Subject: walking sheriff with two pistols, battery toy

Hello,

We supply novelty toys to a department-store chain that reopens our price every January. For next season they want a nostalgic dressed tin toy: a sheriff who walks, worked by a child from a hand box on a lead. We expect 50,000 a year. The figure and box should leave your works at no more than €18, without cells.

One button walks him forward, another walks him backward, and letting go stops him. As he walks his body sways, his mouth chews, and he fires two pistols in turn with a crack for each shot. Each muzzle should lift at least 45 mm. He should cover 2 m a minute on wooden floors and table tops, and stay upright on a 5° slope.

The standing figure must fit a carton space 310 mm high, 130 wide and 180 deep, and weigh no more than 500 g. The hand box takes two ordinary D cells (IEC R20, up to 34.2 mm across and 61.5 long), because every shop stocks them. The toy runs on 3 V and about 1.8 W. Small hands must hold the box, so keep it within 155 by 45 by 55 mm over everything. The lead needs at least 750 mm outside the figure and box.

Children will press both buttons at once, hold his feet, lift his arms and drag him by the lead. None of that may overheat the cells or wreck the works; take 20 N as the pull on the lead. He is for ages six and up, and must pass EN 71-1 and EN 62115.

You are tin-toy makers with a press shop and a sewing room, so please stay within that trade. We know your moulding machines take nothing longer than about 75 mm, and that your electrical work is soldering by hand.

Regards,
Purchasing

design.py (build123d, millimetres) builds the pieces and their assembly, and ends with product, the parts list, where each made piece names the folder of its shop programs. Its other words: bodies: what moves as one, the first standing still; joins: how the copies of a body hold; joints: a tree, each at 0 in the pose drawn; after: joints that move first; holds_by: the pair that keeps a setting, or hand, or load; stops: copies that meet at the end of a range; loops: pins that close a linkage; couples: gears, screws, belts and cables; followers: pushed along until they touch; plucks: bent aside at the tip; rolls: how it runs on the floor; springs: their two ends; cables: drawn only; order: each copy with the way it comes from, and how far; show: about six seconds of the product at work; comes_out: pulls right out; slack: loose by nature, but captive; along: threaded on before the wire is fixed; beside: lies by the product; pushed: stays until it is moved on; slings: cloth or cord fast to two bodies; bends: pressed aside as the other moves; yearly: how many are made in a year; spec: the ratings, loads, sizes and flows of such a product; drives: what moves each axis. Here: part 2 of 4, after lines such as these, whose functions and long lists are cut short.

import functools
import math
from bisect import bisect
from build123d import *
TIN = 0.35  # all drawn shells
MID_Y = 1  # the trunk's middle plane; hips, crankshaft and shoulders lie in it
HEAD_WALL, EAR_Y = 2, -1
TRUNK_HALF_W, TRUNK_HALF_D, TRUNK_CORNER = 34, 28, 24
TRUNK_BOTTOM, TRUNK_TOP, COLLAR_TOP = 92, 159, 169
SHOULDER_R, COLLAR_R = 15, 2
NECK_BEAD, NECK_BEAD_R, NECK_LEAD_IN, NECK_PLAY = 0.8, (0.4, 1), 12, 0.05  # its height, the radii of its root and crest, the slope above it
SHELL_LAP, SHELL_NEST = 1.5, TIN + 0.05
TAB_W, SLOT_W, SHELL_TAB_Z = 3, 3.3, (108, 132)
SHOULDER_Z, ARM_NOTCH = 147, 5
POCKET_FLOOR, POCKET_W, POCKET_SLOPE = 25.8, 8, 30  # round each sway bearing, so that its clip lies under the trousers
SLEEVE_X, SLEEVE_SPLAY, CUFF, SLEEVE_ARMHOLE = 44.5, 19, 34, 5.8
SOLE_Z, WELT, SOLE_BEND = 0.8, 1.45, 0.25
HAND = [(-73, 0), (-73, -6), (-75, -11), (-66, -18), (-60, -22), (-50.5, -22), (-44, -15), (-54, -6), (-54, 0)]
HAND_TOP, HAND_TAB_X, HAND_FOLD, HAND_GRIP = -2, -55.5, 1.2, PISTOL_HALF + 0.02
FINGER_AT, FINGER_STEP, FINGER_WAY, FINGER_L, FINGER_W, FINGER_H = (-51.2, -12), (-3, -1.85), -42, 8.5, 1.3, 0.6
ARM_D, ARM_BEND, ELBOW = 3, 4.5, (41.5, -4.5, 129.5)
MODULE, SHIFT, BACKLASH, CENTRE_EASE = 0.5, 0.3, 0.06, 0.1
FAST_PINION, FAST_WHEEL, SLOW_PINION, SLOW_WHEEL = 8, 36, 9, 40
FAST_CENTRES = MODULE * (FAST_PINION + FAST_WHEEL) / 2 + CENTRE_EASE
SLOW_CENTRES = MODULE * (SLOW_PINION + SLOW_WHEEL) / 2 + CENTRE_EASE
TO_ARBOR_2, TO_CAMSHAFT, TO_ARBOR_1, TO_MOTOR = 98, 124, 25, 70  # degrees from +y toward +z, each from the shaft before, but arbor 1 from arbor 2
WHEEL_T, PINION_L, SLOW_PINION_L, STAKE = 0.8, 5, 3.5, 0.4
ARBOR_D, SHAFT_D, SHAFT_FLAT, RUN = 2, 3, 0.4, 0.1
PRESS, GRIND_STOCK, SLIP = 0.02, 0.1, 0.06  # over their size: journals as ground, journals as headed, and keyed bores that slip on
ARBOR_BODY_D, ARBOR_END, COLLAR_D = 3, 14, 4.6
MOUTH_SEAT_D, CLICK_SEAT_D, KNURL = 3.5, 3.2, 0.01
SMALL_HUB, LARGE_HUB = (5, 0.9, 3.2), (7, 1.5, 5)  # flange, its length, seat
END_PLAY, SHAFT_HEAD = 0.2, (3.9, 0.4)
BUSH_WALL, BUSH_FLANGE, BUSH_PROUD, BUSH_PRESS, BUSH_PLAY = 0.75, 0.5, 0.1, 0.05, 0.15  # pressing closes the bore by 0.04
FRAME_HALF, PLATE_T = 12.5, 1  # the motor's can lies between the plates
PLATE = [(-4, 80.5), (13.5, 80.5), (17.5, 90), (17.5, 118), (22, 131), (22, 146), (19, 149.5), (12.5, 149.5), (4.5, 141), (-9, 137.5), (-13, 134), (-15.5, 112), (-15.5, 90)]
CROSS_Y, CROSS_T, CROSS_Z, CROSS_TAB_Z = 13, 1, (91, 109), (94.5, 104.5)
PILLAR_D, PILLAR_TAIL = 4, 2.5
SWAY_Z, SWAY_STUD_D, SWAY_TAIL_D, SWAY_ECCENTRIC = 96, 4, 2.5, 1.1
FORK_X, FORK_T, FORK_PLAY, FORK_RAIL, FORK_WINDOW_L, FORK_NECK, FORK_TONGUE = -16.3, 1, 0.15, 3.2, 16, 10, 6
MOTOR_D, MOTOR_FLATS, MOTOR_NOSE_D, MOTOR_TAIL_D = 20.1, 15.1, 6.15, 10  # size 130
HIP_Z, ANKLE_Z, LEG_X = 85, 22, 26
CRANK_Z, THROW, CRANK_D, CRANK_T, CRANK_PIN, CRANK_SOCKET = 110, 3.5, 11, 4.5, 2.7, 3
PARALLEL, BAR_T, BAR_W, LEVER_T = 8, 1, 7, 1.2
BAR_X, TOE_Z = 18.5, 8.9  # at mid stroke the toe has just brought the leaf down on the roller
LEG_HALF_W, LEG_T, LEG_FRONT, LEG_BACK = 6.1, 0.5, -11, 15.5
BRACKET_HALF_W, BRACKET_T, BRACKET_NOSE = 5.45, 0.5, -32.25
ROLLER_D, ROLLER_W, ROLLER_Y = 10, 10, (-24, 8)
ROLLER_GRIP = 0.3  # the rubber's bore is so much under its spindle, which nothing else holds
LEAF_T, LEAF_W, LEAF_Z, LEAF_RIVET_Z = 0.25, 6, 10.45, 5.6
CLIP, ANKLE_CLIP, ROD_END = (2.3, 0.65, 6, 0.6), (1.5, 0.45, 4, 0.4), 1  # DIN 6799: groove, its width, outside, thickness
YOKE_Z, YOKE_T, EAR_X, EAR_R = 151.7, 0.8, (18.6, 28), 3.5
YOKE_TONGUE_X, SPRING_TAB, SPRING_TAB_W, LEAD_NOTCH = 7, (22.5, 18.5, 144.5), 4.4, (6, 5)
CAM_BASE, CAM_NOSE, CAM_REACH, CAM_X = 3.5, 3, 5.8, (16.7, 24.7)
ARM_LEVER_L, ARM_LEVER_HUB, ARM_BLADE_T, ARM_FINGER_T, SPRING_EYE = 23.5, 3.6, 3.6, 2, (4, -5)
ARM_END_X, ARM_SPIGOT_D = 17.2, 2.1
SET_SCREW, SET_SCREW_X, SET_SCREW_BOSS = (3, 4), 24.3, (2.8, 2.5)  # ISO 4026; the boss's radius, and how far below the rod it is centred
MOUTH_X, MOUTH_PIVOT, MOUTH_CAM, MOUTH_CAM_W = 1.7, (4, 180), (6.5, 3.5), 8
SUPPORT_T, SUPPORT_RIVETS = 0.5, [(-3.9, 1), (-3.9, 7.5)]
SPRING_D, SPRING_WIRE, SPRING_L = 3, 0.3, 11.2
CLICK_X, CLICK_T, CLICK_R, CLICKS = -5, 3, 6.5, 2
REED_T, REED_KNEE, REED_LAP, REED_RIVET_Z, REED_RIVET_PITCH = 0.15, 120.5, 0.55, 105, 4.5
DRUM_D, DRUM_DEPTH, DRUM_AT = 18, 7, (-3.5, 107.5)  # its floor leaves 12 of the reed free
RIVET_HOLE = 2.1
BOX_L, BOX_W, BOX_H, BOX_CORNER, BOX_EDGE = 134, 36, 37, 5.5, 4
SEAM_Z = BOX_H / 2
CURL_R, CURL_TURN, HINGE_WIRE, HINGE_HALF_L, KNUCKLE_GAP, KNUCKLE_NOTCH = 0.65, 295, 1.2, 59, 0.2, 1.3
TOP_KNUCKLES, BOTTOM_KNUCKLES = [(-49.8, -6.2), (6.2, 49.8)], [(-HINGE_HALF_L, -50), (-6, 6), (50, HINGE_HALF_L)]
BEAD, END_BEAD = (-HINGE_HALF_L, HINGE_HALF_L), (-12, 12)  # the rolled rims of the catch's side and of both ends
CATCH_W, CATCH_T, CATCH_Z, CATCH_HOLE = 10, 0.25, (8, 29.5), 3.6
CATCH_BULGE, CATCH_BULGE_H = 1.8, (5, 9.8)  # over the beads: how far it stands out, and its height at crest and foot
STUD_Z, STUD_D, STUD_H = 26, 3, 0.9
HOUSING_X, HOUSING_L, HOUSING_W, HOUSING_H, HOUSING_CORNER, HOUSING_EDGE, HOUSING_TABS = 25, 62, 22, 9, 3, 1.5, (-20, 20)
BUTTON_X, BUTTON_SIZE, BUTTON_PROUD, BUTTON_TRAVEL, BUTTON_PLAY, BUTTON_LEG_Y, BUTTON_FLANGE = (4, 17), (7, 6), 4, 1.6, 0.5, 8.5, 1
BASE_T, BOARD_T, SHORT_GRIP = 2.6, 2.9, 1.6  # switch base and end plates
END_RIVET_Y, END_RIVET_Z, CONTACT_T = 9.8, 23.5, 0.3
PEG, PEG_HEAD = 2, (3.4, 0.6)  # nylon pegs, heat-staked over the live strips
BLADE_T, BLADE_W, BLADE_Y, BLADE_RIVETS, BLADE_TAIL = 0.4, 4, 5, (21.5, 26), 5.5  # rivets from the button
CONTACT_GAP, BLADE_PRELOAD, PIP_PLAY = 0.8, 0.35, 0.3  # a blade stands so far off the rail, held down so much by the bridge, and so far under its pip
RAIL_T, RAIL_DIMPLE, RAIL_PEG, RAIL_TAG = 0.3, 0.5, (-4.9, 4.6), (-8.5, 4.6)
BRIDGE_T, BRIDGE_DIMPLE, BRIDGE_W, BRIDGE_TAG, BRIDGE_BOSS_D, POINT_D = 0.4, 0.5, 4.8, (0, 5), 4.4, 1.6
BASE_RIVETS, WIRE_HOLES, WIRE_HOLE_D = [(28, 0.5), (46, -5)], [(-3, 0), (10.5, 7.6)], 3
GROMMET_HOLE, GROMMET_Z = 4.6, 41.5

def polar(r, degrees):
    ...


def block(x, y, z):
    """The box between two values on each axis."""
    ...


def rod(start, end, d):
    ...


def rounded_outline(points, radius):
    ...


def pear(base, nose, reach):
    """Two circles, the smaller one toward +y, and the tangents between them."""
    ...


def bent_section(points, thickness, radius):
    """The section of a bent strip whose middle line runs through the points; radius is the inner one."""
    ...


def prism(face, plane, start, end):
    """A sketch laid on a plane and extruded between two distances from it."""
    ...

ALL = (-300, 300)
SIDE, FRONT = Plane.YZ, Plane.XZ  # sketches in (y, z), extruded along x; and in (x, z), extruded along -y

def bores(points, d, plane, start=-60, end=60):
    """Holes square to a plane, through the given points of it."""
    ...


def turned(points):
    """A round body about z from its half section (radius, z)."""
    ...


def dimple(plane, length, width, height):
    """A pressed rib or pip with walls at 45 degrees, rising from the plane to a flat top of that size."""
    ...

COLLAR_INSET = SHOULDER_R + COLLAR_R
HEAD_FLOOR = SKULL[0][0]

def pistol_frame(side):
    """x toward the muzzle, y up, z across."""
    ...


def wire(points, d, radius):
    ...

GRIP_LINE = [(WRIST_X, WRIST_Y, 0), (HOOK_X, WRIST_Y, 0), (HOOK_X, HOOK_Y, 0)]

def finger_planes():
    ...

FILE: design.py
def make_hand(closed=True, fingers=True):
    """Tin folded over the grip; a tab closes it under the butt."""
    mid, low = HAND_GRIP + TIN / 2, min(y for _, y in HAND)
    across = Plane.ZY  # sketches in (z, y), extruded along -x
    tab = [(mid, low + 2), (mid, low - 0.8), (-mid + TIN, low - 0.8)] if closed else [(mid, low + 2), (mid, low - 0.55 - 2 * mid + TIN)]
    with BuildPart() as hand:
        add(prism(bent_section([(mid, -30), (mid, HAND_TOP - TIN / 2), (-mid, HAND_TOP - TIN / 2), (-mid, -30)], TIN, HAND_FOLD), across, 0, 90))
        add(prism(rounded_outline(HAND, 1.5), Plane.XY, -5, 5), mode=Mode.INTERSECT)
        add(prism(bent_section(tab, TIN, TIN), across, -HAND_TAB_X - TAB_W / 2, -HAND_TAB_X + TAB_W / 2))
        if fingers:
            add([dimple(plane.offset(TIN), FINGER_L, FINGER_W, FINGER_H) for plane in finger_planes()])
            add([dimple(plane, FINGER_L, FINGER_W, FINGER_H) for plane in finger_planes()], mode=Mode.SUBTRACT)
    return hand.part


LEVER_X = (EAR_X[0] + YOKE_T / 2 + END_PLAY, EAR_X[1] - YOKE_T / 2 - END_PLAY)


def arm_line(side):
    grip = [Plane(pistol_frame(side)).from_local_coords(p) for p in GRIP_LINE]
    return [Vector(side * ARM_END_X, MID_Y, SHOULDER_Z), Vector(side * SLEEVE_X, MID_Y, SHOULDER_Z), Vector(side * ELBOW[0], *ELBOW[1:]), *grip]


def arm_rod(side):
    """A flat on top keys and aims the lever, and its shoulder sets the depth; a round spigot runs in the inner ear"""
    with BuildPart() as arm:
        add(wire(arm_line(side), ARM_D, ARM_BEND))
        add(block((0, side * LEVER_X[1]), ALL, (SHOULDER_Z + ARM_D / 2 - SHAFT_FLAT, SHOULDER_Z + ARM_D)), mode=Mode.SUBTRACT)
        with BuildSketch(SIDE):
            with Locations((MID_Y, SHOULDER_Z)):
                Circle(ARM_D)
                Circle(ARM_SPIGOT_D / 2, mode=Mode.SUBTRACT)
        extrude(amount=side * LEVER_X[0], mode=Mode.SUBTRACT)
    return arm.part


def make_arm_rod_left():
    return arm_rod(1)


def make_arm_rod_right():
    return arm_rod(-1)


# ---------------------------------------------------------------- trunk

HIP, CRANK, SHOULDER = Vector(MID_Y, HIP_Z), Vector(MID_Y, CRANK_Z), Vector(MID_Y, SHOULDER_Z)  # shafts, as (y, z)
PARALLEL_ROD = HIP + Vector(PARALLEL, 0)
ARBOR_2 = CRANK + polar(SLOW_CENTRES, TO_ARBOR_2)
CAMSHAFT = ARBOR_2 + polar(SLOW_CENTRES, TO_CAMSHAFT)
ARBOR_1 = ARBOR_2 + polar(FAST_CENTRES, TO_ARBOR_1)
MOTOR = ARBOR_1 + polar(FAST_CENTRES, TO_MOTOR)
PILLAR = MOTOR + polar((MOTOR_FLATS + PILLAR_D) / 2 + 0.05, TO_MOTOR)
FRAME_OUT = FRAME_HALF + PLATE_T


def yz(point):
    return (point.X, point.Y)


@functools.cache
def trunk_form(drawn_in, bottom=TRUNK_BOTTOM, top=COLLAR_TOP):
    """The trunk as a solid: one profile of side, shoulder, collar and neck bead, carried round a rounded rectangle."""
    r, flat_x, flat_y = TRUNK_CORNER - drawn_in, TRUNK_HALF_W - TRUNK_CORNER, TRUNK_HALF_D - TRUNK_CORNER
    neck, knee = TRUNK_CORNER - COLLAR_INSET - drawn_in, TRUNK_CORNER - SHOULDER_R
    root_r, crest_r = NECK_BEAD_R[0] + drawn_in, NECK_BEAD_R[1] - drawn_in
    flare, root = math.degrees(math.acos(1 - NECK_BEAD / sum(NECK_BEAD_R))), Vector(neck + root_r, HEAD_FLOOR + HEAD_WALL)
    crest = root + polar(sum(NECK_BEAD_R), 180 - flare)
    under, over = crest + polar(crest_r, -flare), crest + polar(crest_r, NECK_LEAD_IN)
    with BuildSketch() as profile:
        with BuildLine():
            Polyline(over, (over.X - (top - over.Y) * math.tan(math.radians(NECK_LEAD_IN)), top), (0, top), (0, bottom), (r, bottom), (r, TRUNK_TOP - SHOULDER_R))
            RadiusArc((r, TRUNK_TOP - SHOULDER_R), (knee, TRUNK_TOP - drawn_in), drawn_in - SHOULDER_R)
            RadiusArc((knee, TRUNK_TOP - drawn_in), (neck, TRUNK_TOP + COLLAR_R), COLLAR_R + drawn_in)
            Line((neck, TRUNK_TOP + COLLAR_R), (neck, root.Y))
            RadiusArc((neck, root.Y), under, root_r)
            RadiusArc(under, over, -crest_r)
        make_face()
    with BuildPart() as trunk:
        add(block((-flat_x, flat_x), (MID_Y - flat_y, MID_Y + flat_y), (bottom, top)))
        for k, (sx, sy) in enumerate(((1, 1), (-1, 1), (-1, -1), (1, -1))):
            corner = Vector(sx * flat_x, MID_Y + sy * flat_y)
            plane = Plane(corner, polar(1, 90 * k), polar(1, 90 * k - 90))
            add(Solid.revolve(plane * profile.face(), 90, Axis(corner, (0, 0, 1))))
            add(prism(profile.face(), plane, 0, 2 * (flat_x if k % 2 else flat_y)))
    return trunk.part


def shell_form(way, drawn_in, wall, *ends):
    """A face of the front (-1) or back (1) shell as a solid, with the pocket of its sway bearing, which is open below."""
    ease, spread = wall * math.tan(math.radians(POCKET_SLOPE / 2)), 3 / math.tan(math.radians(POCKET_SLOPE))
    with BuildPart() as form:
        add(trunk_form(drawn_in + wall, *ends))
        for rise, grow in ((0, ease), (3, ease + spread)):
            with BuildSketch(Plane((0, MID_Y + way * (POCKET_FLOOR - wall + rise), SWAY_Z - 10), (0, 0, 1), (0, way, 0))):
                SlotCenterToCenter(20, POCKET_W + 2 * grow)
        loft(ruled=True, mode=Mode.SUBTRACT)
    return form.part


SHELL_TAB_Y = MID_Y + SHELL_LAP + 1.6
SHELL_SLOT_Y = (SHELL_TAB_Y - 0.35, SHELL_TAB_Y + 2.4)  # the whole tab swings through it, and hooks over its front edge
FORK_SLOT = ((FORK_X - (FORK_T + RUN) / 2, FORK_X + (FORK_T + RUN) / 2), (CRANK_Z - (FORK_TONGUE + RUN) / 2, CRANK_Z + (FORK_TONGUE + RUN) / 2))  # x, z


def trunk_shell(way, drawn_in):
    """The front (-1) or back (1) shell, with the sway bearing, the slots of yoke and fork, and the notches of the arms."""
    with BuildPart() as shell:
        add(shell_form(way, drawn_in, 0))
        add(shell_form(way, drawn_in, TIN), mode=Mode.SUBTRACT)
        add(block(ALL, (MID_Y - way * SHELL_LAP, way * 60), ALL), mode=Mode.INTERSECT)
        add(bores([(0, SWAY_Z)], SHAFT_D + RUN, FRONT), mode=Mode.SUBTRACT)
        add(block(FORK_SLOT[0], ALL, FORK_SLOT[1]), mode=Mode.SUBTRACT)
        for side in (1, -1):
            add(block((side * YOKE_TONGUE_X - TAB_W / 2 - RUN, side * YOKE_TONGUE_X + TAB_W / 2 + RUN), ALL, (YOKE_Z - YOKE_T / 2 - 0.05, YOKE_Z + YOKE_T / 2 + 0.05)), mode=Mode.SUBTRACT)
        add(bores([yz(SHOULDER)], ARM_NOTCH, SIDE), mode=Mode.SUBTRACT)
        add(block(ALL, (MID_Y, MID_Y - way * 5), (SHOULDER_Z - ARM_NOTCH / 2, SHOULDER_Z + ARM_NOTCH / 2)), mode=Mode.SUBTRACT)
    return shell.part


def make_trunk_front(closed=True):
    """It laps over the back shell."""
    with BuildPart() as shell:
        add(trunk_shell(-1, 0))
        for side in (1, -1):
            x = side * (TRUNK_HALF_W - TIN / 2)
            tab = [(x, MID_Y), (x, SHELL_TAB_Y), (x - side * 2.2, SHELL_TAB_Y)] if closed else [(x, MID_Y), (x, SHELL_TAB_Y + 2)]
            add([prism(bent_section(tab, TIN, TIN), Plane.XY, z - TAB_W / 2, z + TAB_W / 2) for z in SHELL_TAB_Z])
    return shell.part


def make_trunk_back():
    with BuildPart() as shell:
        add(trunk_shell(1, SHELL_NEST))
        add([block(ALL, SHELL_SLOT_Y, (z - SLOT_W / 2, z + SLOT_W / 2)) for z in SHELL_TAB_Z], mode=Mode.SUBTRACT)
    return shell.part


def make_sway_fork(closed=True):
    """In (y, z): a flat plate from shell to shell, closed all round the right crank's eccentric disc. Its tongues are spread outside the shells."""
    opening, spread, head = CRANK_D + 2 * FORK_PLAY, 1.2, 0.5

    def reach(drawn_in, x):
        """From the middle plane to a shell's face."""
        return TRUNK_HALF_D - TRUNK_CORNER + math.sqrt((TRUNK_CORNER - drawn_in) ** 2 - (abs(x) - TRUNK_HALF_W + TRUNK_CORNER) ** 2)

    with BuildPart() as fork:
        with BuildSketch(Plane(yz(CRANK))):
            for way, nest in ((-1, 0), (1, SHELL_NEST)):
                shoulder, outside = reach(nest + TIN, FORK_X - FORK_T / 2) - 0.05, reach(nest, FORK_X + FORK_T / 2)
                tongue = [(outside, FORK_TONGUE / 2), (outside, (FORK_TONGUE + spread) / 2), (outside + head, (FORK_TONGUE + spread) / 2)] if closed else [(outside + head * (1 + spread / FORK_TONGUE), FORK_TONGUE / 2)]
                half = [(0, opening / 2 + FORK_RAIL), (FORK_WINDOW_L / 2 + 1, opening / 2 + FORK_RAIL), (FORK_WINDOW_L + 2, FORK_NECK / 2), (shoulder, FORK_NECK / 2), (shoulder, FORK_TONGUE / 2), *tongue]
                Polygon(*([(way * y, z) for y, z in half[::-1]] + [(way * y, -z) for y, z in half])[::way], align=None)
            RectangleRounded(FORK_WINDOW_L, opening, 2.5, mode=Mode.SUBTRACT)
        extrude(amount=FORK_T)
    return fork.part


def make_yoke():
    """It hangs in slots of both shells. Four ears carry the arms, two tabs their springs; the lead passes a notch at the back."""
    (tab_x, tab_y, eye_z), w = SPRING_TAB, SPRING_TAB_W / 2
    bend, top = 1.5 * YOKE_T, (YOKE_Z - YOKE_T / 2, YOKE_Z + YOKE_T / 2)
    front, back = MID_Y - 25, MID_Y + 24.6
    half = [(YOKE_TONGUE_X + 3, front), (12, -9), (21, -7), (23.5, MID_Y - EAR_R), (EAR_X[1] - bend, MID_Y - EAR_R), (EAR_X[1] - bend, MID_Y + EAR_R), (tab_x + w, MID_Y + EAR_R),
            (tab_x + w, tab_y - bend), (tab_x - w, tab_y - bend), (tab_x - w, tab_y - 3), (tab_x - w - 2.5, tab_y - 3), (YOKE_TONGUE_X + 3, back), (LEAD_NOTCH[0] / 2, back), (LEAD_NOTCH[0] / 2, back - LEAD_NOTCH[1])]
    ear = rounded_outline([(MID_Y - EAR_R, 160), (MID_Y - EAR_R, SHOULDER_Z - EAR_R), (MID_Y + EAR_R, SHOULDER_Z - EAR_R), (MID_Y + EAR_R, 160)], EAR_R - 0.1)
    with BuildPart() as yoke:
        with BuildSketch(Plane.XY.offset(top[0])):
            Polygon(*half, *((-x, y) for x, y in half[::-1]), align=None)
        extrude(amount=YOKE_T)
        for side in (1, -1):
            add(block((side * YOKE_TONGUE_X - TAB_W / 2, side * YOKE_TONGUE_X + TAB_W / 2), (front - 1.4, back + 1.4), top))
            add(block((side * 8, side * (EAR_X[0] + bend)), (MID_Y - EAR_R - 1, MID_Y + EAR_R + 1), top), mode=Mode.SUBTRACT)
            for x, root in ((EAR_X[0], EAR_X[0] + bend + 0.5), (EAR_X[1], EAR_X[1] - bend - 0.5)):
                add(prism(bent_section([(side * root, YOKE_Z), (side * x, YOKE_Z), (side * x, 140)], YOKE_T, YOKE_T), FRONT, -10, 10) & prism(ear, SIDE, -40, 40))
            add(prism(bent_section([(tab_y - bend - 0.5, YOKE_Z), (tab_y, YOKE_Z), (tab_y, eye_z - 2.2)], YOKE_T, YOKE_T), SIDE, side * tab_x - w, side * tab_x + w))
            add(bores([(side * tab_x, eye_z)], 1.5, FRONT, -25, -15), mode=Mode.SUBTRACT)
            add(bores([yz(SHOULDER)], ARM_D + 0.15, SIDE, side * SET_SCREW_X, side * TRUNK_HALF_W), mode=Mode.SUBTRACT)
        add(bores([yz(SHOULDER)], ARM_SPIGOT_D + 0.15, SIDE), mode=Mode.SUBTRACT)
        add(block((MOUTH_X - 0.4, MOUTH_X + LEVER_T + 0.4), (-16.5, 2), top), mode=Mode.SUBTRACT)
        add(bores(SUPPORT_RIVETS, RIVET_HOLE, Plane.XY, 140, 160), mode=Mode.SUBTRACT)
    return yoke.part


MOUTH_SPRING = Vector(MOUTH_X + 1.7, MOUTH_PIVOT[0] + 5.2, MOUTH_PIVOT[1] + 2.2)
SUPPORT_X = MOUTH_X - 0.15 - SUPPORT_T / 2


def make_neck_support():
    """It stands up into the head with the mouth lever's pivot and the eye of its spring."""
    foot, top = YOKE_Z + (YOKE_T + SUPPORT_T) / 2, MOUTH_SPRING.Z + SPRING_L + SUPPORT_T / 2
    with BuildPart() as support:
        add(prism(bent_section([(SUPPORT_RIVETS[0][0] - 3.5, foot), (SUPPORT_X, foot), (SUPPORT_X, top), (MOUTH_SPRING.X + 2.4, top)], SUPPORT_T, SUPPORT_T / 2), FRONT, -10.8, 2))
        add(bores(SUPPORT_RIVETS, RIVET_HOLE, Plane.XY, 140, 160), mode=Mode.SUBTRACT)
        add(bores([MOUTH_PIVOT], RIVET_HOLE, SIDE), mode=Mode.SUBTRACT)
        add(bores([(MOUTH_SPRING.X + 0.4, MOUTH_SPRING.Y)], 1.2, Plane.XY, top - 1, top + 1), mode=Mode.SUBTRACT)
    return support.part


def make_mouth_lever():
    """Its tail lies against the front of the mouth cam, its nose carries the lip."""
    face, (y, z) = CAMSHAFT.X - MOUTH_CAM[1], MOUTH_PIVOT
    outline = [(face, CAMSHAFT.Y - 5), (face, CAMSHAFT.Y + 8), (-1.5, 150), (1.5, z - 5), (y + 3.5, z - 3), (y + 7.2, z - 2), (y + 7.2, MOUTH_SPRING.Z), (y + 3, MOUTH_SPRING.Z), (y + 1, z + 4), (y - 3, z + 3.6),
               (-9.3, z - 2.5), (-9.3, z - 8), (-4, z - 9), (-6, 151.5), (face - 3.5, CAMSHAFT.Y + 9.5), (face - 3.5, CAMSHAFT.Y - 5)]
    with BuildPart() as lever:
        with BuildSketch():
            add(rounded_outline(outline, 0.7))
            with Locations(MOUTH_PIVOT):
                Circle((SHAFT_D + RUN) / 2, mode=Mode.SUBTRACT)
            with Locations((MOUTH_SPRING.Y, z + 0.2)):
                Circle(0.6, mode=Mode.SUBTRACT)
        extrude(amount=LEVER_T)
    return lever.part


TO_CAM = math.degrees(math.atan2(CAMSHAFT.Y - SHOULDER.Y, CAMSHAFT.X - SHOULDER.X))
cam_angle = lambda radius: math.degrees(math.asin(radius / (CAMSHAFT - SHOULDER).length))
LEVER_WAY = TO_CAM - cam_angle(CAM_BASE)  # of the arm lever's face, with the pistol down


def arm_lift(radius, rise=0):
    """An arm's angle when its lever lies on that radius of the cam, and the sway has raised its shoulder so far."""
    to_cam = CAMSHAFT - SHOULDER - Vector(0, rise)
    return LEVER_WAY - math.degrees(math.atan2(to_cam.Y, to_cam.X) - math.asin(radius / to_cam.length))


ARM_SWING = arm_lift(CAM_NOSE + CAM_REACH)  # with the trunk upright


def arm_lever(side, tapped=True):
    """About the shoulder; z runs outward. The blade's lower face is radial, and the spring hooks into the short finger. A set screw draws the rod's flat against that of the bore."""
    way, across, eye = polar(1, LEVER_WAY), polar(1, LEVER_WAY - 90), Vector(SPRING_EYE)
    blade = [way * -1, way * ARM_LEVER_L, way * ARM_LEVER_L + across * 2.1, across * (ARM_LEVER_HUB - 0.2) - way]
    flip = lambda p: Vector(p.X, side * p.Y)
    length, (boss, drop) = LEVER_X[1] - LEVER_X[0], SET_SCREW_BOSS
    with BuildPart() as lever:
        with BuildSketch():
            add(pear(ARM_LEVER_HUB, boss, drop).rotate(Axis.Z, 90 + 90 * side))
        extrude(amount=length)
        extrude(rounded_outline([flip(p) for p in blade], 1), ARM_BLADE_T)
        with BuildSketch():
            SlotCenterPoint(flip(eye) / 2, flip(eye), 4.6)
            with Locations(flip(eye)):
                Circle(0.75, mode=Mode.SUBTRACT)
        extrude(amount=ARM_FINGER_T)
        add(keyed(ARM_D + SLIP, 0, length).rotate(Axis.Z, side * 90), mode=Mode.SUBTRACT)
        if tapped:
            add(rod((0, 0, SET_SCREW_X - LEVER_X[0]), (0, -side * 10, SET_SCREW_X - LEVER_X[0]), SET_SCREW[0]), mode=Mode.SUBTRACT)
    return lever.part


def make_arm_lever_left():
    return arm_lever(1)


def make_arm_lever_right():
    return arm_lever(-1)


def arm_spring_line(side):
    eye, (x, y, z) = SHOULDER + Vector(SPRING_EYE), SPRING_TAB
    end = Vector(side * x, y - YOKE_T / 2, z)
    way = (end - Vector(side * (LEVER_X[0] + ARM_FINGER_T / 2), eye.X, eye.Y)).normalized()
    return end - way * SPRING_L, end


def coil(d, wire_d, length):
    """The room that a coil spring takes as fitted."""
    with BuildPart() as spring:
        with BuildSketch():
            Circle(d / 2)
            Circle(d / 2 - wire_d, mode=Mode.SUBTRACT)
        extrude(amount=length)
    return spring.part


def make_return_spring():
    return coil(SPRING_D, SPRING_WIRE, SPRING_L)


# ---------------------------------------------------------------- gear frame

def gear_plate(motor_hole):
    with BuildPart() as plate:
        with BuildSketch():
            add(rounded_outline(PLATE, 2.5))
            for shafts, d in (((HIP, PARALLEL_ROD), SHAFT_D + RUN), ((CRANK, CAMSHAFT), SHAFT_D + 2 * BUSH_WALL), ((ARBOR_1, ARBOR_2), ARBOR_D + 2 * BUSH_WALL),
                              ((PILLAR,), PILLAR_TAIL + RUN), ((MOTOR,), motor_hole + RUN)):
                with Locations(*shafts):
                    Circle(d / 2, mode=Mode.SUBTRACT)
            with Locations(*((MID_Y + way * CROSS_Y, z) for way in (1, -1) for z in CROSS_TAB_Z)):
                Rectangle(CROSS_T + RUN, TAB_W + RUN, mode=Mode.SUBTRACT)
        extrude(amount=PLATE_T)
    return plate.part


def make_gear_plate_left():
    return gear_plate(MOTOR_NOSE_D)


def make_gear_plate_right():
    return gear_plate(MOTOR_TAIL_D)


BUSH_X, BUSH_L = FRAME_HALF - BUSH_FLANGE, BUSH_FLANGE + PLATE_T + BUSH_PROUD
HUB_X, CRANK_X = BUSH_X - END_PLAY, BUSH_X + BUSH_L + END_PLAY


def bush_sizes(shaft):
    """Flange, outside and bore."""
    return shaft + 2 * (BUSH_WALL + BUSH_FLANGE), shaft + 2 * BUSH_WALL + BUSH_PRESS, shaft + BUSH_PLAY


def bush(shaft):
    """Pressed into a gear plate from inside, up to its flange, and greased; its ends take the thrust of the hubs."""
    flange, outside, bore = (d / 2 for d in bush_sizes(shaft))
    return turned([(bore, 0), (flange, 0), (flange, BUSH_FLANGE), (outside, BUSH_FLANGE), (outside, BUSH_L - 0.2), (outside - 0.2, BUSH_L), (bore, BUSH_L)])


def make_small_bush():
    return bush(ARBOR_D)


def make_large_bush():
    return bush(SHAFT_D)


REED_RIVETS = [(CLICK_X + way * REED_RIVET_PITCH / 2, REED_RIVET_Z) for way in (1, -1)]


def make_cross_plate(closed=True):
    """Its four tabs are spread outside the gear plates."""
    spread, head = 4.2, 0.7
    with BuildPart() as plate:
        with BuildSketch():
            with Locations((0, sum(CROSS_Z) / 2)):
                RectangleRounded(2 * FRAME_HALF, CROSS_Z[1] - CROSS_Z[0], 0.8)
            with Locations(*((0, z) for z in CROSS_TAB_Z)):
                Rectangle(2 * (FRAME_OUT + (0 if closed else head * spread / TAB_W)), TAB_W)
            if closed:
                with Locations(*((side * (FRAME_OUT + head / 2), z) for side in (1, -1) for z in CROSS_TAB_Z)):
                    Rectangle(head, spread)
            with Locations(*REED_RIVETS):
                Circle(RIVET_HOLE / 2, mode=Mode.SUBTRACT)
            with Locations((0, SWAY_Z)):
                Circle((SWAY_TAIL_D + RUN) / 2, mode=Mode.SUBTRACT)
        extrude(amount=CROSS_T)
    return plate.part


def riveted_end(d, z, way, closed, head=(1.5, 0.5)):
    """The half section of a tail that leaves the work at z: upset to a head, or still straight."""
    grow, height = head
    if closed:
        return [(d / 2, z), (d * grow / 2, z), (d * grow / 2, z + way * height), (0, z + way * height)]
    return [(d / 2, z + way * height * grow ** 2), (0, z + way * height * grow ** 2)]


def pillar_section(closed=True):
    end = lambda way: [(PILLAR_D / 2, way * FRAME_HALF), (PILLAR_TAIL / 2, way * FRAME_HALF), *riveted_end(PILLAR_TAIL, way * FRAME_OUT, way, closed)]
    return end(-1)[::-1] + end(1)


def make_pillar(closed=True):
    """It lies along the motor's flat and keeps the can from turning."""
    return turned(pillar_section(closed))


STUD_SHOULDER = POCKET_FLOOR - TIN - RUN - CROSS_Y - CROSS_T / 2
STUD_GROOVE = STUD_SHOULDER + TIN + 2 * RUN
STUD_L = STUD_GROOVE + CLIP[1] + ROD_END


def sway_stud_section(closed=True):
    tail, pin = SWAY_TAIL_D / 2, SHAFT_D / 2
    return riveted_end(SWAY_TAIL_D, -CROSS_T, -1, closed)[::-1] + [(tail, 0), (SWAY_STUD_D / 2, 0), (SWAY_STUD_D / 2, STUD_SHOULDER), (pin, STUD_SHOULDER), (pin, STUD_L - 0.3), (pin - 0.3, STUD_L), (0, STUD_L)]


def grooved(section, clip, *starts):
    """A pin with a clip's groove from each of the given heights on."""
    groove, width, outside, _ = clip
    with BuildPart() as pin:
        add(turned(section))
        with BuildSketch(*(Plane.XY.offset(z) for z in starts)):
            Circle(outside / 2)
            Circle(groove / 2, mode=Mode.SUBTRACT)
        extrude(amount=width, mode=Mode.SUBTRACT)
    return pin.part


def make_sway_stud(closed=True):
    """A shell lies between its shoulder and its clip, so the two studs tie front to back at the waist."""
    return grooved(sway_stud_section(closed), CLIP, STUD_GROOVE)


def pivot_rivet_section(closed=True):
    shoulder = LEVER_T + 0.3
    return riveted_end(2, -SUPPORT_T, -1, closed)[::-1] + [(1, 0), (SHAFT_D / 2, 0), (SHAFT_D / 2, shoulder), (2.3, shoulder), (2.3, shoulder + 0.8), (0, shoulder + 0.8)]


def make_pivot_rivet(closed=True):
    return turned(pivot_rivet_section(closed))


# ---------------------------------------------------------------- motor, gears and cams

OUTER_WHEEL_X = CRANK_X + SMALL_HUB[1]
MOTOR_PINION_X = OUTER_WHEEL_X - 0.3


def make_motor():
    """The can of a size 130 motor, its nose toward +z; the tags stand on its tail."""
    with BuildPart() as motor:
        Cylinder(MOTOR_D / 2, 2 * FRAME_HALF)
        Box(MOTOR_FLATS, 30, 30, mode=Mode.INTERSECT)
        add(rod((0, 0, FRAME_HALF), (0, 0, FRAME_HALF + 1.6), MOTOR_NOSE_D))
        add(rod((0, 0, -FRAME_HALF), (0, 0, -FRAME_HALF - 2), MOTOR_TAIL_D))
        add([block((-0.8, 0.8), (y - 0.15, y + 0.15), (-FRAME_HALF - 4.5, -FRAME_HALF)) for y in (-3, 3)])
        add(rod((0, 0, 1 - FRAME_HALF), (0, 0, 20), ARBOR_D + 0.06), mode=Mode.SUBTRACT)
    return motor.part


def make_motor_rotor():
    """The knurl under the pinion is drawn as a plain band"""
    with BuildPart() as rotor:
        add(rod((0, 0, 1.1 - FRAME_HALF), (0, 0, FRAME_HALF + 9.5), ARBOR_D))
        add(rod((0, 0, MOTOR_PINION_X), (0, 0, MOTOR_PINION_X + PINION_L), ARBOR_D + PRESS))
    return rotor.part


def make_capacitor():
    """A ceramic disc whose two legs lie on the motor's tags."""
    z = -FRAME_HALF - 3.4
    with BuildPart() as capacitor:
        add(rod((-5, 0, z - 0.9), (-5, 0, z + 0.9), 4.6))
        for way in (1, -1):
            add(wire([(-5, way, z), (-2.2, way * 2.6, z), (0.6, way * 2.6, z)], 0.5, 1))
    return capacitor.part


def toothed(teeth, shift):
    """An involute gear's outline, a tooth on +x."""
    pitch = MODULE * teeth / 2
    base, tip, root = pitch * math.cos(math.radians(20)), pitch + MODULE * (1 + shift), pitch - MODULE * (1.25 - shift)
    involute = lambda r: math.degrees(math.tan(math.acos(base / r)) - math.acos(base / r))
    width = MODULE * (math.pi / 2 + 2 * shift * math.tan(math.radians(20))) - BACKLASH
    half = lambda r: math.degrees(width / 2 / pitch) + involute(pitch) - involute(max(r, base))
    start = max(base, root)
    radii = (start, start + (tip - start) * 0.45, tip)
    edges = []
    for k in range(teeth):
        middle, step = 360 * k / teeth, 360 / teeth
        flanks = [[polar(r, middle + way * half(r)) for r in radii] for way in (-1, 1)]
        edges += [Edge.make_three_point_arc(*flanks[0]), Edge.make_line(flanks[0][2], flanks[1][2]), Edge.make_three_point_arc(*flanks[1][::-1])]
        gap = [polar(r, a) for r, a in ((start, middle + half(root)), (root, middle + half(root)), (root, middle + step - half(root)), (start, middle + step - half(root)))]
        edges += [Edge.make_line(a, b) for a, b in zip(gap, gap[1:]) if (b - a).length > 0.01]
    return Face(Wire(edges))


def make_pinion():
    with BuildPart() as pinion:
        extrude(toothed(FAST_PINION, SHIFT), PINION_L)
        Cylinder(ARBOR_D / 2, 20, mode=Mode.SUBTRACT)
    return pinion.part


def seat_section(seat, bore, z, closed):
    """The half section of a wheel's seat from z on, with the lip that is staked over the wheel."""
    lip = seat + 0.6
    if closed:
        return [(seat / 2, z), (seat / 2, z + WHEEL_T), (lip / 2, z + WHEEL_T), (lip / 2, z + WHEEL_T + STAKE), (bore / 2, z + WHEEL_T + STAKE)]
    end = z + WHEEL_T + round(STAKE * (lip ** 2 - bore ** 2) / (seat ** 2 - bore ** 2), 2)
    return [(seat / 2, z), (seat / 2, end), (bore / 2, end)]


def make_slow_pinion(closed=True):
    bore = ARBOR_D
    with BuildPart() as pinion:
        extrude(toothed(SLOW_PINION, SHIFT), SLOW_PINION_L)
        add(turned([(bore / 2, SLOW_PINION_L), *seat_section(SMALL_HUB[2], bore, SLOW_PINION_L, closed)]))
        Cylinder(bore / 2, 20, mode=Mode.SUBTRACT)
    return pinion.part


def hub_section(sizes, bore, closed=True):
    flange, length, seat = sizes
    return [(bore / 2, 0), (flange / 2, 0), (flange / 2, length), *seat_section(seat, bore, length, closed)]


def make_small_hub(closed=True):
    return turned(hub_section(SMALL_HUB, ARBOR_D, closed))


def make_large_hub(closed=True):
    return turned(hub_section(LARGE_HUB, SHAFT_D, closed))


def wheel(teeth, seat):
    with BuildPart() as disc:
        extrude(toothed(teeth, -SHIFT), WHEEL_T)
        Cylinder((seat + 0.04) / 2, 5, mode=Mode.SUBTRACT)
    return disc.part


def make_fast_wheel():
    return wheel(FAST_WHEEL, SMALL_HUB[2])


def make_slow_wheel():
    return wheel(SLOW_WHEEL, LARGE_HUB[2])


def keyed(d, start, end):
    """The shafts' section, with its flat toward +x."""
    return rod((0, 0, start), (0, 0, end), d) & block((-d, d / 2 - SHAFT_FLAT), ALL, ALL)


# Every hub, pinion and cam goes on up to a shoulder; the cranks bottom in their sockets, and the small hub ends flush with its arbor
MOUTH_CAM_X = (MOUTH_X + (LEVER_T - MOUTH_CAM_W) / 2, MOUTH_X + (LEVER_T + MOUTH_CAM_W) / 2)
COLLAR_X = (MOUTH_CAM_X[1], HUB_X - LARGE_HUB[1] - WHEEL_T - STAKE)
# Steps of the shafts: diameter, from, to. The knurls under mouth cam and click wheel are drawn as plain bands
FIRST_ARBOR = [(ARBOR_BODY_D, -HUB_X, HUB_X - PINION_L)]
SECOND_ARBOR = [(ARBOR_BODY_D, -HUB_X, HUB_X - SLOW_PINION_L - WHEEL_T - STAKE)]
CRANKSHAFT = [(COLLAR_D, *COLLAR_X)]
CAM_SEATS = [(CLICK_SEAT_D + KNURL, CLICK_X - CLICK_T / 2, MOUTH_CAM_X[0]), (MOUTH_SEAT_D + KNURL, *MOUTH_CAM_X), (COLLAR_D, *COLLAR_X)]
FIRST_ARBOR_END, CRANKSHAFT_END = OUTER_WHEEL_X + WHEEL_T + STAKE, CRANK_X + CRANK_SOCKET
CAMSHAFT_END = CAM_X[1] + 2 * SHAFT_HEAD[1]  # before it is staked


def shaft_section(start, end, d=SHAFT_D, steps=()):
    """A shaft with chamfered ends, and with thicker steps between its journals."""
    r = d / 2
    middle = [(r, steps[0][1]), *((step / 2, z) for step, *span in steps for z in span), (r, steps[-1][2])] if steps else []
    return [(0, start), (r - 0.3, start), (r, start + 0.3), *middle, (r, end - 0.3), (r - 0.3, end), (0, end)]


def make_first_arbor():
    return turned(shaft_section(-ARBOR_END, FIRST_ARBOR_END, ARBOR_D + PRESS, FIRST_ARBOR))


def make_second_arbor():
    return turned(shaft_section(-ARBOR_END, ARBOR_END, ARBOR_D + PRESS, SECOND_ARBOR))


def keyed_shaft(end, steps):
    """The journals are round; a flat begins outside each bush."""
    d = SHAFT_D + PRESS
    with BuildPart() as shaft:
        add(turned(shaft_section(-end, end, d, steps)))
        add([block((d / 2 - SHAFT_FLAT, d), ALL, (way * CRANK_X, way * end)) for way in (1, -1)], mode=Mode.SUBTRACT)
    return shaft.part


def make_crankshaft():
    return keyed_shaft(CRANKSHAFT_END, CRANKSHAFT)


def make_camshaft(closed=True):
    """The arm cams slip on its flats, and its ends are staked over them."""
    with BuildPart() as shaft:
        add(keyed_shaft(CAMSHAFT_END, CAM_SEATS))
        for way in (1, -1) if closed else ():
            add(block(ALL, ALL, (way * CAM_X[1], way * CAMSHAFT_END)), mode=Mode.SUBTRACT)
            add(rod((0, 0, way * CAM_X[1]), (0, 0, way * (CAM_X[1] + SHAFT_HEAD[1])), SHAFT_HEAD[0]))
    return shaft.part


def make_crank():
    """The pin stands square to the flat, so that the same crank throws the other way on the far end. The disc is the sway eccentric."""
    with BuildPart() as crank:
        add(rod((SWAY_ECCENTRIC, 0, 0), (SWAY_ECCENTRIC, 0, CRANK_T), CRANK_D))
        add(rod((0, THROW, CRANK_T), (0, THROW, CRANK_T + CRANK_PIN), SHAFT_D))
        add(keyed(SHAFT_D, 0, CRANK_SOCKET), mode=Mode.SUBTRACT)
    return crank.part


def make_arm_cam():
    with BuildPart() as cam:
        add(prism(pear(CAM_BASE, CAM_NOSE, CAM_REACH), Plane.XY, CAM_X[0] - CRANK_X, CAM_X[1] - CRANK_X))
        add(rod((0, 0, 0), (0, 0, CAM_X[0] - CRANK_X), 2 * CAM_BASE))
        add(keyed(SHAFT_D + SLIP, -1, 20), mode=Mode.SUBTRACT)
    return cam.part


CAM_TURN = LEVER_WAY + 90  # the camshaft's flat faces away from the arm levers: both pistols are down, and each is lifted as the sway dips its shoulder


def make_mouth_cam():
    """Its round bore grips by the shaft's soft knurl alone, which gives before the sinter can split."""
    with BuildPart() as cam:
        with BuildSketch():
            Ellipse(*MOUTH_CAM, rotation=90 - CAM_TURN)
            Circle(MOUTH_SEAT_D / 2, mode=Mode.SUBTRACT)
        extrude(amount=MOUTH_CAM_W)
    return cam.part


REED_Y = MID_Y - CROSS_Y - (CROSS_T + REED_T) / 2
TO_REED = math.degrees(math.atan2(REED_KNEE - CAMSHAFT.Y, REED_Y - CAMSHAFT.X))


def make_click_wheel():
    """A round lobe flicks the reed as either pistol tops its lift, whichever way it turns. It is pressed on a knurl, its hub against the mouth cam."""
    with BuildPart() as disc:
        with BuildSketch():
            with PolarLocations(CLICK_R / 2, CLICKS, TO_REED + 90 + ARM_SWING - CAM_TURN):
                SlotOverall(CLICK_R, 2)
        extrude(amount=CLICK_T)
        add(rod((0, 0, 0), (0, 0, MOUTH_CAM_X[0] - CLICK_X + CLICK_T / 2), 2 * CAM_BASE))
        Cylinder(CLICK_SEAT_D / 2, 20, mode=Mode.SUBTRACT)
    return disc.part

def make_reed():
    tip = CAMSHAFT + polar(CLICK_R - REED_LAP, TO_REED)
    half = [(4.5, REED_RIVET_Z - 2.5), (4.5, REED_RIVET_Z + 3), (2, REED_KNEE - 2), (2, 140)]
    with BuildPart() as reed:
        add(prism(bent_section([(REED_Y, 100), (REED_Y, REED_KNEE), yz(tip)], REED_T, 1), SIDE, -10, 10))
        add(prism(rounded_outline([(CLICK_X + x, z) for x, z in half] + [(CLICK_X - x, z) for x, z in half[::-1]], 1), FRONT, 0, 20), mode=Mode.INTERSECT)
        add(bores(REED_RIVETS, RIVET_HOLE, FRONT), mode=Mode.SUBTRACT)
    return reed.part


def drum_form(wall, depth=DRUM_DEPTH):
    with BuildPart() as cup:
        add(rod((0, 0, wall), (0, 0, depth), DRUM_D - 2 * wall))
        fillet(cup.edges().group_by(Axis.Z)[0], 1.3 - wall)
    return cup.part


DRUM_RIVETS = [(x - DRUM_AT[0], z - DRUM_AT[1]) for x, z in REED_RIVETS]


def make_drum():
    with BuildPart() as drum:
        add(drum_form(0))
        add(drum_form(TIN), mode=Mode.SUBTRACT)
        add(bores(DRUM_RIVETS, RIVET_HOLE, Plane.XY), mode=Mode.SUBTRACT)
    return drum.part


# ---------------------------------------------------------------- legs

LEG_L = HIP_Z - ANKLE_Z
LEG_OUT = LEG_X + LEG_HALF_W + LEG_T / 2
PARALLEL_X = LEG_X - BRACKET_HALF_W + BRACKET_T / 2 + 0.15
HIP_CLIP_X, PARALLEL_CLIP_X = LEG_OUT + RUN, PARALLEL_X + LEVER_T + RUN


def make_leg():
    """A channel about the hip rod, open at the back."""
    foot = -LEG_L
    side = [(LEG_FRONT - 5, -14), (LEG_FRONT + 2, -14), (-4, -6), (-4, 4), (4, 4), (4, -8), (LEG_BACK, -30), (LEG_BACK, foot + 8), (3.6, foot + 4.5), (3.6, foot - 3.6), (-3.6, foot - 3.6), (LEG_FRONT + 2, foot - 0.5), (LEG_FRONT - 5, foot - 0.5)]
    w, web = LEG_HALF_W, LEG_FRONT + LEG_T / 2
    with BuildPart() as leg:
        add(prism(bent_section([(-w, 20), (-w, web), (w, web), (w, 20)], LEG_T, 1.2), Plane.XY, foot - 5, 5))
        add(prism(rounded_outline(side, 2), SIDE, -10, 10), mode=Mode.INTERSECT)
        add(bores([(0, 0)], SHAFT_D + 0.15, SIDE) + bores([(0, foot)], ARBOR_D + RUN, SIDE), mode=Mode.SUBTRACT)
    return leg.part


def make_leg_bar():
    """About the hip at mid stroke. It rocks the leg, and its toe treads on the brake leaf in the lower half of the stroke."""
    top, w, toe = CRANK_Z - HIP_Z, BAR_W / 2, TOE_Z - HIP_Z
    with BuildPart() as bar:
        with BuildSketch():
            add(rounded_outline([(w, top + SHAFT_D), (-w, top + SHAFT_D), (-w, -LEG_L - 5), (-2, toe + 3), (-2, toe), (2, toe), (2, toe + 3), (w, -LEG_L - 5)], 1.9))
            with Locations((0, top)):
                Circle((SHAFT_D + RUN) / 2, mode=Mode.SUBTRACT)
            for z, d in ((0, SHAFT_D), (-LEG_L, ARBOR_D)):
                with Locations((0, z)):
                    SlotCenterToCenter(2 * THROW + 0.4, d + 0.15, rotation=90, mode=Mode.SUBTRACT)
        extrude(amount=BAR_T)
    return bar.part


def make_parallel_bar():
    with BuildPart() as bar:
        with BuildSketch():
            SlotCenterToCenter(LEG_L, BAR_W, rotation=90)
            with Locations((0, LEG_L / 2), (0, -LEG_L / 2)):
                Circle((SHAFT_D + RUN) / 2, mode=Mode.SUBTRACT)
        extrude(amount=LEVER_T)
    return bar.part


def grooved_rod(clip_x):
    end = clip_x + CLIP[1] + ROD_END
    return grooved(shaft_section(-end, end), CLIP, clip_x, -clip_x - CLIP[1])


def make_hip_rod():
    return grooved_rod(HIP_CLIP_X)


def make_parallel_rod():
    return grooved_rod(PARALLEL_CLIP_X)


SPACER_D, SPACER_WALL = 4.2, 0.5
HIP_SPACER_L, PARALLEL_SPACER_L = BAR_X - FRAME_OUT - RUN, PARALLEL_X - FRAME_OUT - RUN


def spacer(length):
    r = SPACER_D / 2
    return turned([(r - SPACER_WALL, 0), (r, 0), (r, length), (r - SPACER_WALL, length)])


def make_hip_spacer():
    return spacer(HIP_SPACER_L)


def make_parallel_spacer():
    return spacer(PARALLEL_SPACER_L)


ANKLE_PIN_X = BAR_X - RUN
ANKLE_GROOVE = HIP_CLIP_X - ANKLE_PIN_X
ANKLE_PIN_L = ANKLE_GROOVE + ANKLE_CLIP[1] + ROD_END


def ankle_pin_section():
    r = ARBOR_D / 2
    return [(0, -0.8), (2, -0.8), (2, 0), (r, 0), (r, ANKLE_PIN_L - 0.3), (r - 0.3, ANKLE_PIN_L), (0, ANKLE_PIN_L)]


def make_ankle_pin():
    """From its head, beside the leg bar, to a clip outside the leg's outer flange, so that nothing squeezes the joint."""
    return grooved(ankle_pin_section(), ANKLE_CLIP, ANKLE_GROOVE)


def make_ankle_bracket():
    """About the ankle's plumb line, spot-welded on the sole. It carries both rollers and the brake leaf; its upright stands on the folded floor."""
    w, floor, rail, head = BRACKET_HALF_W, SOLE_Z + TIN + BRACKET_T / 2, 2.4, ANKLE_Z + 3.4
    seat = (ROLLER_Y[0] + 5.5, ROLLER_Y[1] - 5.5)
    cheek = [(BRACKET_NOSE + 1.5, rail), (seat[0], rail), (seat[0], -5), (seat[1], -5), (seat[1], rail), (PARALLEL + 3.2, rail), (PARALLEL + 3.2, head), (-3.2, head), (-3.2, 5),
             (ROLLER_Y[0] + 4, 8.5), (BRACKET_NOSE + 1.5, 8.5)]
    with BuildPart() as bracket:
        add(prism(bent_section([(-w, 30), (-w, floor), (w, floor), (w, 30)], BRACKET_T, BRACKET_T), FRONT, -20, 40))
        with BuildSketch(SIDE) as outline:
            Polygon(*cheek, align=None)
            fillet([v for v in outline.vertices() if v.Y > 4 and v.X > ROLLER_Y[0] / 2 or v.X > PARALLEL], 1.5)
        extrude(amount=10, both=True, mode=Mode.INTERSECT)
        add(prism(bent_section([(-w, BRACKET_NOSE + 2), (-w, BRACKET_NOSE), (3.2, BRACKET_NOSE)], BRACKET_T, BRACKET_T), Plane.XY, rail, 8.5))
        add(bores([(y, ROLLER_D / 2) for y in ROLLER_Y] + [(0, ANKLE_Z)], ARBOR_D + 0.15, SIDE) + bores([(PARALLEL, ANKLE_Z)], RIVET_HOLE, SIDE), mode=Mode.SUBTRACT)
        add(bores([(0, LEAF_RIVET_Z)], RIVET_HOLE, FRONT, 30, 40), mode=Mode.SUBTRACT)
    return bracket.part


def make_roller():
    r, w, bore = ROLLER_D / 2, ROLLER_W / 2, (ARBOR_D - ROLLER_GRIP) / 2
    half = [(bore, w), (2, w), (2.3, w - 0.6), (r - 0.5, w - 0.7), (r, w - 1.2)]
    return turned([(x, -z) for x, z in half] + half[::-1])


LEAF_FOOT = BRACKET_NOSE - (BRACKET_T + LEAF_T) / 2
LEAF_KNEE = Vector(ROLLER_Y[0] + 0.5, ROLLER_D + 0.2)  # where it lies on the roller
LEAF_DIP = math.degrees(math.atan((LEAF_Z - LEAF_KNEE.Y) / (LEAF_KNEE.X - LEAF_FOOT)))
LEAF_TRODDEN = math.degrees(math.atan((LEAF_KNEE.Y + LEAF_T / 2 - TOE_Z + THROW) / -LEAF_KNEE.X))


def brake_leaf(trodden):
    """A spring over the front roller. A finger reaches over each cheek of the bracket, and the inner one lies under the leg bar's toe."""
    inner, outer = BRACKET_HALF_W + 0.65, LEG_X - BAR_X + 1.7
    line = [(LEAF_FOOT, 3), (LEAF_FOOT, LEAF_Z), *([yz(LEAF_KNEE), yz(LEAF_KNEE + polar(28, -LEAF_TRODDEN))] if trodden else [(4, LEAF_Z)])]
    half = [(LEAF_W / 2, -40), (LEAF_W / 2, -8.5), (outer, -8.5), (outer, 2.6), (inner, 2.6), (inner, -4)]
    with BuildPart() as leaf:
        add(prism(bent_section(line, LEAF_T, 1.2), SIDE, -10, 10))
        add(prism(rounded_outline(half + [(-x, y) for x, y in half[::-1]], 0.8), Plane.XY, 0, 20), mode=Mode.INTERSECT)
        add(bores([(0, LEAF_RIVET_Z)], RIVET_HOLE, FRONT, 30, 40), mode=Mode.SUBTRACT)
    return leaf.part


def make_brake_leaf_left():
    return brake_leaf(False)


def make_brake_leaf_right():
    return brake_leaf(True)


# ---------------------------------------------------------------- hand box

def tray(length, width, corner, edge, z, rim, drawn_in=0):
    """The solid of a drawn tray whose floor lies at z and whose mouth at rim."""
    way = 1 if rim > z else -1
    with BuildPart() as form:
        with BuildSketch(Plane.XY.offset(z + way * drawn_in)):
            RectangleRounded(length - 2 * drawn_in, width - 2 * drawn_in, corner - drawn_in)
        extrude(amount=rim - z - way * drawn_in)
        fillet(form.edges().group_by(Axis.Z)[0 if way > 0 else -1], edge - drawn_in)
    return form.part


def box_form(way, drawn_in, past=0):
    """The upper (1) or lower (-1) half of the hand box, as a solid."""
    return tray(BOX_L, BOX_W, BOX_CORNER, BOX_EDGE, SEAM_Z + way * SEAM_Z, SEAM_Z - way * past, drawn_in)


def curl(side, z, way, span, closed, across=BOX_W):
    """A length of the rim that is rolled outward from z on, or its straight blank."""
    if not closed:
        return block(span, (side * (across / 2 - TIN), side * across / 2), (z, z - way * math.radians(CURL_TURN) * (CURL_R + TIN / 2)))
    section = Plane.XY.offset(z) * Pos(sum(span) / 2, side * (across - TIN) / 2) * Face.make_rect(span[1] - span[0], TIN)
    return Solid.revolve(section, CURL_TURN, Axis((0, side * (across / 2 + CURL_R), z), (side * way, 0, 0)))


def box_half(way, knuckles, closed):
    bead_z = SEAM_Z + way * (CURL_R + TIN + 0.05)
    with BuildPart() as half:
        add(box_form(way, 0))
        add(box_form(way, TIN), mode=Mode.SUBTRACT)
        for a, b in BOTTOM_KNUCKLES if way > 0 else TOP_KNUCKLES:
            add(block((a - KNUCKLE_GAP, b + KNUCKLE_GAP), (-BOX_W, 0), (SEAM_Z, SEAM_Z + way * KNUCKLE_NOTCH)), mode=Mode.SUBTRACT)
        add([block(BEAD, (0, BOX_W), (SEAM_Z, bead_z)), *(block((x - 2, x + 2), END_BEAD, (SEAM_Z, bead_z)) for x in (BOX_L / 2, -BOX_L / 2))] if closed else [], mode=Mode.SUBTRACT)
        add([curl(-1, SEAM_Z, way, span, closed) for span in knuckles] + [curl(1, bead_z, way, BEAD, closed)])
        add([curl(1, bead_z, way, END_BEAD, closed, BOX_L).rotate(Axis.Z, turn) for turn in (90, -90)])
    return half.part


HOUSING_SLOTS = [(HOUSING_X + x, side * (HOUSING_W - TIN) / 2) for x in HOUSING_TABS for side in (1, -1)]
END_RIVETS = [(side * END_RIVET_Y, END_RIVET_Z) for side in (1, -1)]


def make_box_top(closed=True):
    with BuildPart() as top:
        add(box_half(1, TOP_KNUCKLES, closed))
        with BuildSketch(Plane.XY.offset(BOX_H)):
            with Locations(*HOUSING_SLOTS):
                Rectangle(SLOT_W, 2 * TIN)
            with Locations(*BASE_RIVETS):
                Circle(RIVET_HOLE / 2)
            with Locations(*WIRE_HOLES):
                Circle(WIRE_HOLE_D / 2)
        extrude(amount=-1, mode=Mode.SUBTRACT)
        add(bores(END_RIVETS, RIVET_HOLE, SIDE, -BOX_L, BOX_L) + bores([(0, STUD_Z)], RIVET_HOLE, FRONT, -BOX_W, 0), mode=Mode.SUBTRACT)
    return top.part


def make_box_bottom(closed=True):
    return box_half(-1, BOTTOM_KNUCKLES, closed)


def make_hinge_wire():
    with BuildPart() as pin:
        Cylinder(HINGE_WIRE / 2, 2 * HINGE_HALF_L + 1)
    return pin.part


def make_catch():
    """A round-topped hasp, spot-welded at its foot and bulged over the beads; its eye snaps over the stud of the upper half, and the thumb lifts its lip."""
    y, (foot, top), w, (crest, base) = (BOX_W + CATCH_T) / 2, CATCH_Z, CATCH_W / 2, CATCH_BULGE_H
    bulge = [(y, SEAM_Z - base / 2), (y + CATCH_BULGE, SEAM_Z - crest / 2), (y + CATCH_BULGE, SEAM_Z + crest / 2), (y, SEAM_Z + base / 2)]
    with BuildPart() as catch:
        add(prism(bent_section([(y, foot - 1), *bulge, (y, top), yz(Vector(y, top) + polar(3, 65))], CATCH_T, 1.2), SIDE, -10, 10))
        with BuildSketch(FRONT) as outline:
            Polygon((-w, foot), (w, foot), (w, top + 2), (-w, top + 2), align=None)
            fillet(outline.vertices().group_by(Axis.Y)[-1], w - 0.5)
            fillet(outline.vertices().group_by(Axis.Y)[0], 1.5)
        extrude(amount=-30, mode=Mode.INTERSECT)
        add(bores([(0, STUD_Z)], CATCH_HOLE, FRONT), mode=Mode.SUBTRACT)
    return catch.part


def catch_stud_section(closed=True):
    """Its straight flank locks in the catch's eye; its bevel leads the catch on."""
    r = STUD_D / 2
    return riveted_end(2, -TIN, -1, closed, (1.5, 0.35))[::-1] + [(1, 0), (r, 0), (r, STUD_H - 0.3), (r - 0.5, STUD_H), (0, STUD_H)]


def make_catch_stud(closed=True):
    return turned(catch_stud_section(closed))


HOUSING_TOP = BOX_H + HOUSING_H


def housing_form(drawn_in, past=0):
    return tray(HOUSING_L, HOUSING_W, HOUSING_CORNER, HOUSING_EDGE, HOUSING_TOP, BOX_H - past, drawn_in).translate((HOUSING_X, 0, 0))


def make_switch_housing(closed=True):
    with BuildPart() as housing:
        add(housing_form(0))
        add(housing_form(TIN), mode=Mode.SUBTRACT)
        for x, y in HOUSING_SLOTS:
            under = BOX_H - 1.5 * TIN - 0.05
            tab = [(y, BOX_H + 1), (y, under), (y * 0.75, under)] if closed else [(y, BOX_H + 1), (y, under + 0.15 - abs(y) * 0.25)]
            add(prism(bent_section(tab, TIN, TIN / 2), SIDE, x - TAB_W / 2, x + TAB_W / 2))
        with BuildSketch(Plane.XY.offset(HOUSING_TOP)):
            with Locations(*((x, 0) for x in BUTTON_X)):
                RectangleRounded(BUTTON_SIZE[0] + BUTTON_PLAY, BUTTON_SIZE[1] + BUTTON_PLAY, 0.8)
        extrude(amount=-1, mode=Mode.SUBTRACT)
        add(bores([(0, GROMMET_Z)], GROMMET_HOLE, SIDE, HOUSING_X, BOX_L), mode=Mode.SUBTRACT)
    return housing.part


BASE_TOP = BOX_H + BASE_T
BLADE_REST = BASE_TOP + RAIL_T + RAIL_DIMPLE + CONTACT_GAP + BLADE_T  # its upper face, on the bridge's point
BLADE_Z, BRIDGE_Z = BLADE_REST + BLADE_PRELOAD - BLADE_T, BLADE_REST + BRIDGE_DIMPLE


def make_button():
    """About the top of its flange. The pip presses the blade; two legs guide it in the switch base."""
    under = HOUSING_TOP - TIN
    with BuildPart() as button:
        with BuildSketch():
            RectangleRounded(*BUTTON_SIZE, 0.9)
        extrude(amount=BUTTON_PROUD + TIN, taper=1)
        fillet(button.edges().group_by(Axis.Z)[-1], 0.7)
        with BuildSketch():
            RectangleRounded(BUTTON_SIZE[0] + 1.6, 2 * BUTTON_LEG_Y + 2.4, 1)
        extrude(amount=-BUTTON_FLANGE)
        with BuildSketch(Plane.XY.offset(-BUTTON_FLANGE)):
            with Locations((-1.6, 0), (1.6, 0)):
                RectangleRounded(1.6, BUTTON_SIZE[1] - 2.2, 0.4)
        extrude(amount=BUTTON_FLANGE + BUTTON_PROUD - 1, taper=1, mode=Mode.SUBTRACT)
        add(Solid.make_cone(0.75, 0.7, under - BUTTON_FLANGE - BLADE_REST - PIP_PLAY, Plane((0, 0, -BUTTON_FLANGE), z_dir=(0, 0, -1))))
        for side in (1, -1):
            add(Solid.make_cone(0.85, 0.75, under - BUTTON_FLANGE - BOX_H - BUTTON_TRAVEL, Plane((0, side * BUTTON_LEG_Y, -BUTTON_FLANGE), z_dir=(0, 0, -1))))
    return button.part


BLADE_SIDES = (-1, 1)
BLADE_RIVET_POINTS = [(x + reach, side * BLADE_Y) for x, side in zip(BUTTON_X, BLADE_SIDES) for reach in BLADE_RIVETS]
SWITCH_X = sum(BUTTON_X) / 2  # rail and bridge are centred between the buttons, and their points face each other beside the pips
POINTS = [(x - SWITCH_X, side * BLADE_Y) for x, side in zip(BUTTON_X, BLADE_SIDES)]


def peg(at, z, closed, square=False):
    """A nylon peg through a strip, from the strip's faces at z: heat-staked to a head, or still straight."""
    (d, height), (foot, top) = PEG_HEAD, z
    shank = Face.make_rect(PEG, PEG) if square else Face(Wire.make_circle(PEG / 2))
    stock = height * math.pi * d ** 2 / 4 / shank.area
    with BuildPart() as pin:
        add(prism(shank, Plane((*at, 0)), foot, top if closed else top + stock))
        if closed:
            add(rod((*at, top), (*at, top + height), d))
    return pin.part


def base_pockets():
    """They keep the blades' rivets 2 clear of the tin."""
    with BuildPart() as pockets:
        for x, side in zip(BUTTON_X, BLADE_SIDES):
            with BuildSketch(Plane((x + sum(BLADE_RIVETS) / 2, side * BLADE_Y, BOX_H))):
                SlotCenterToCenter(BLADE_RIVETS[1] - BLADE_RIVETS[0], 4)
            extrude(amount=BLADE_Z + BLADE_T - SHORT_GRIP - BOX_H, taper=1)
    return pockets.solids()
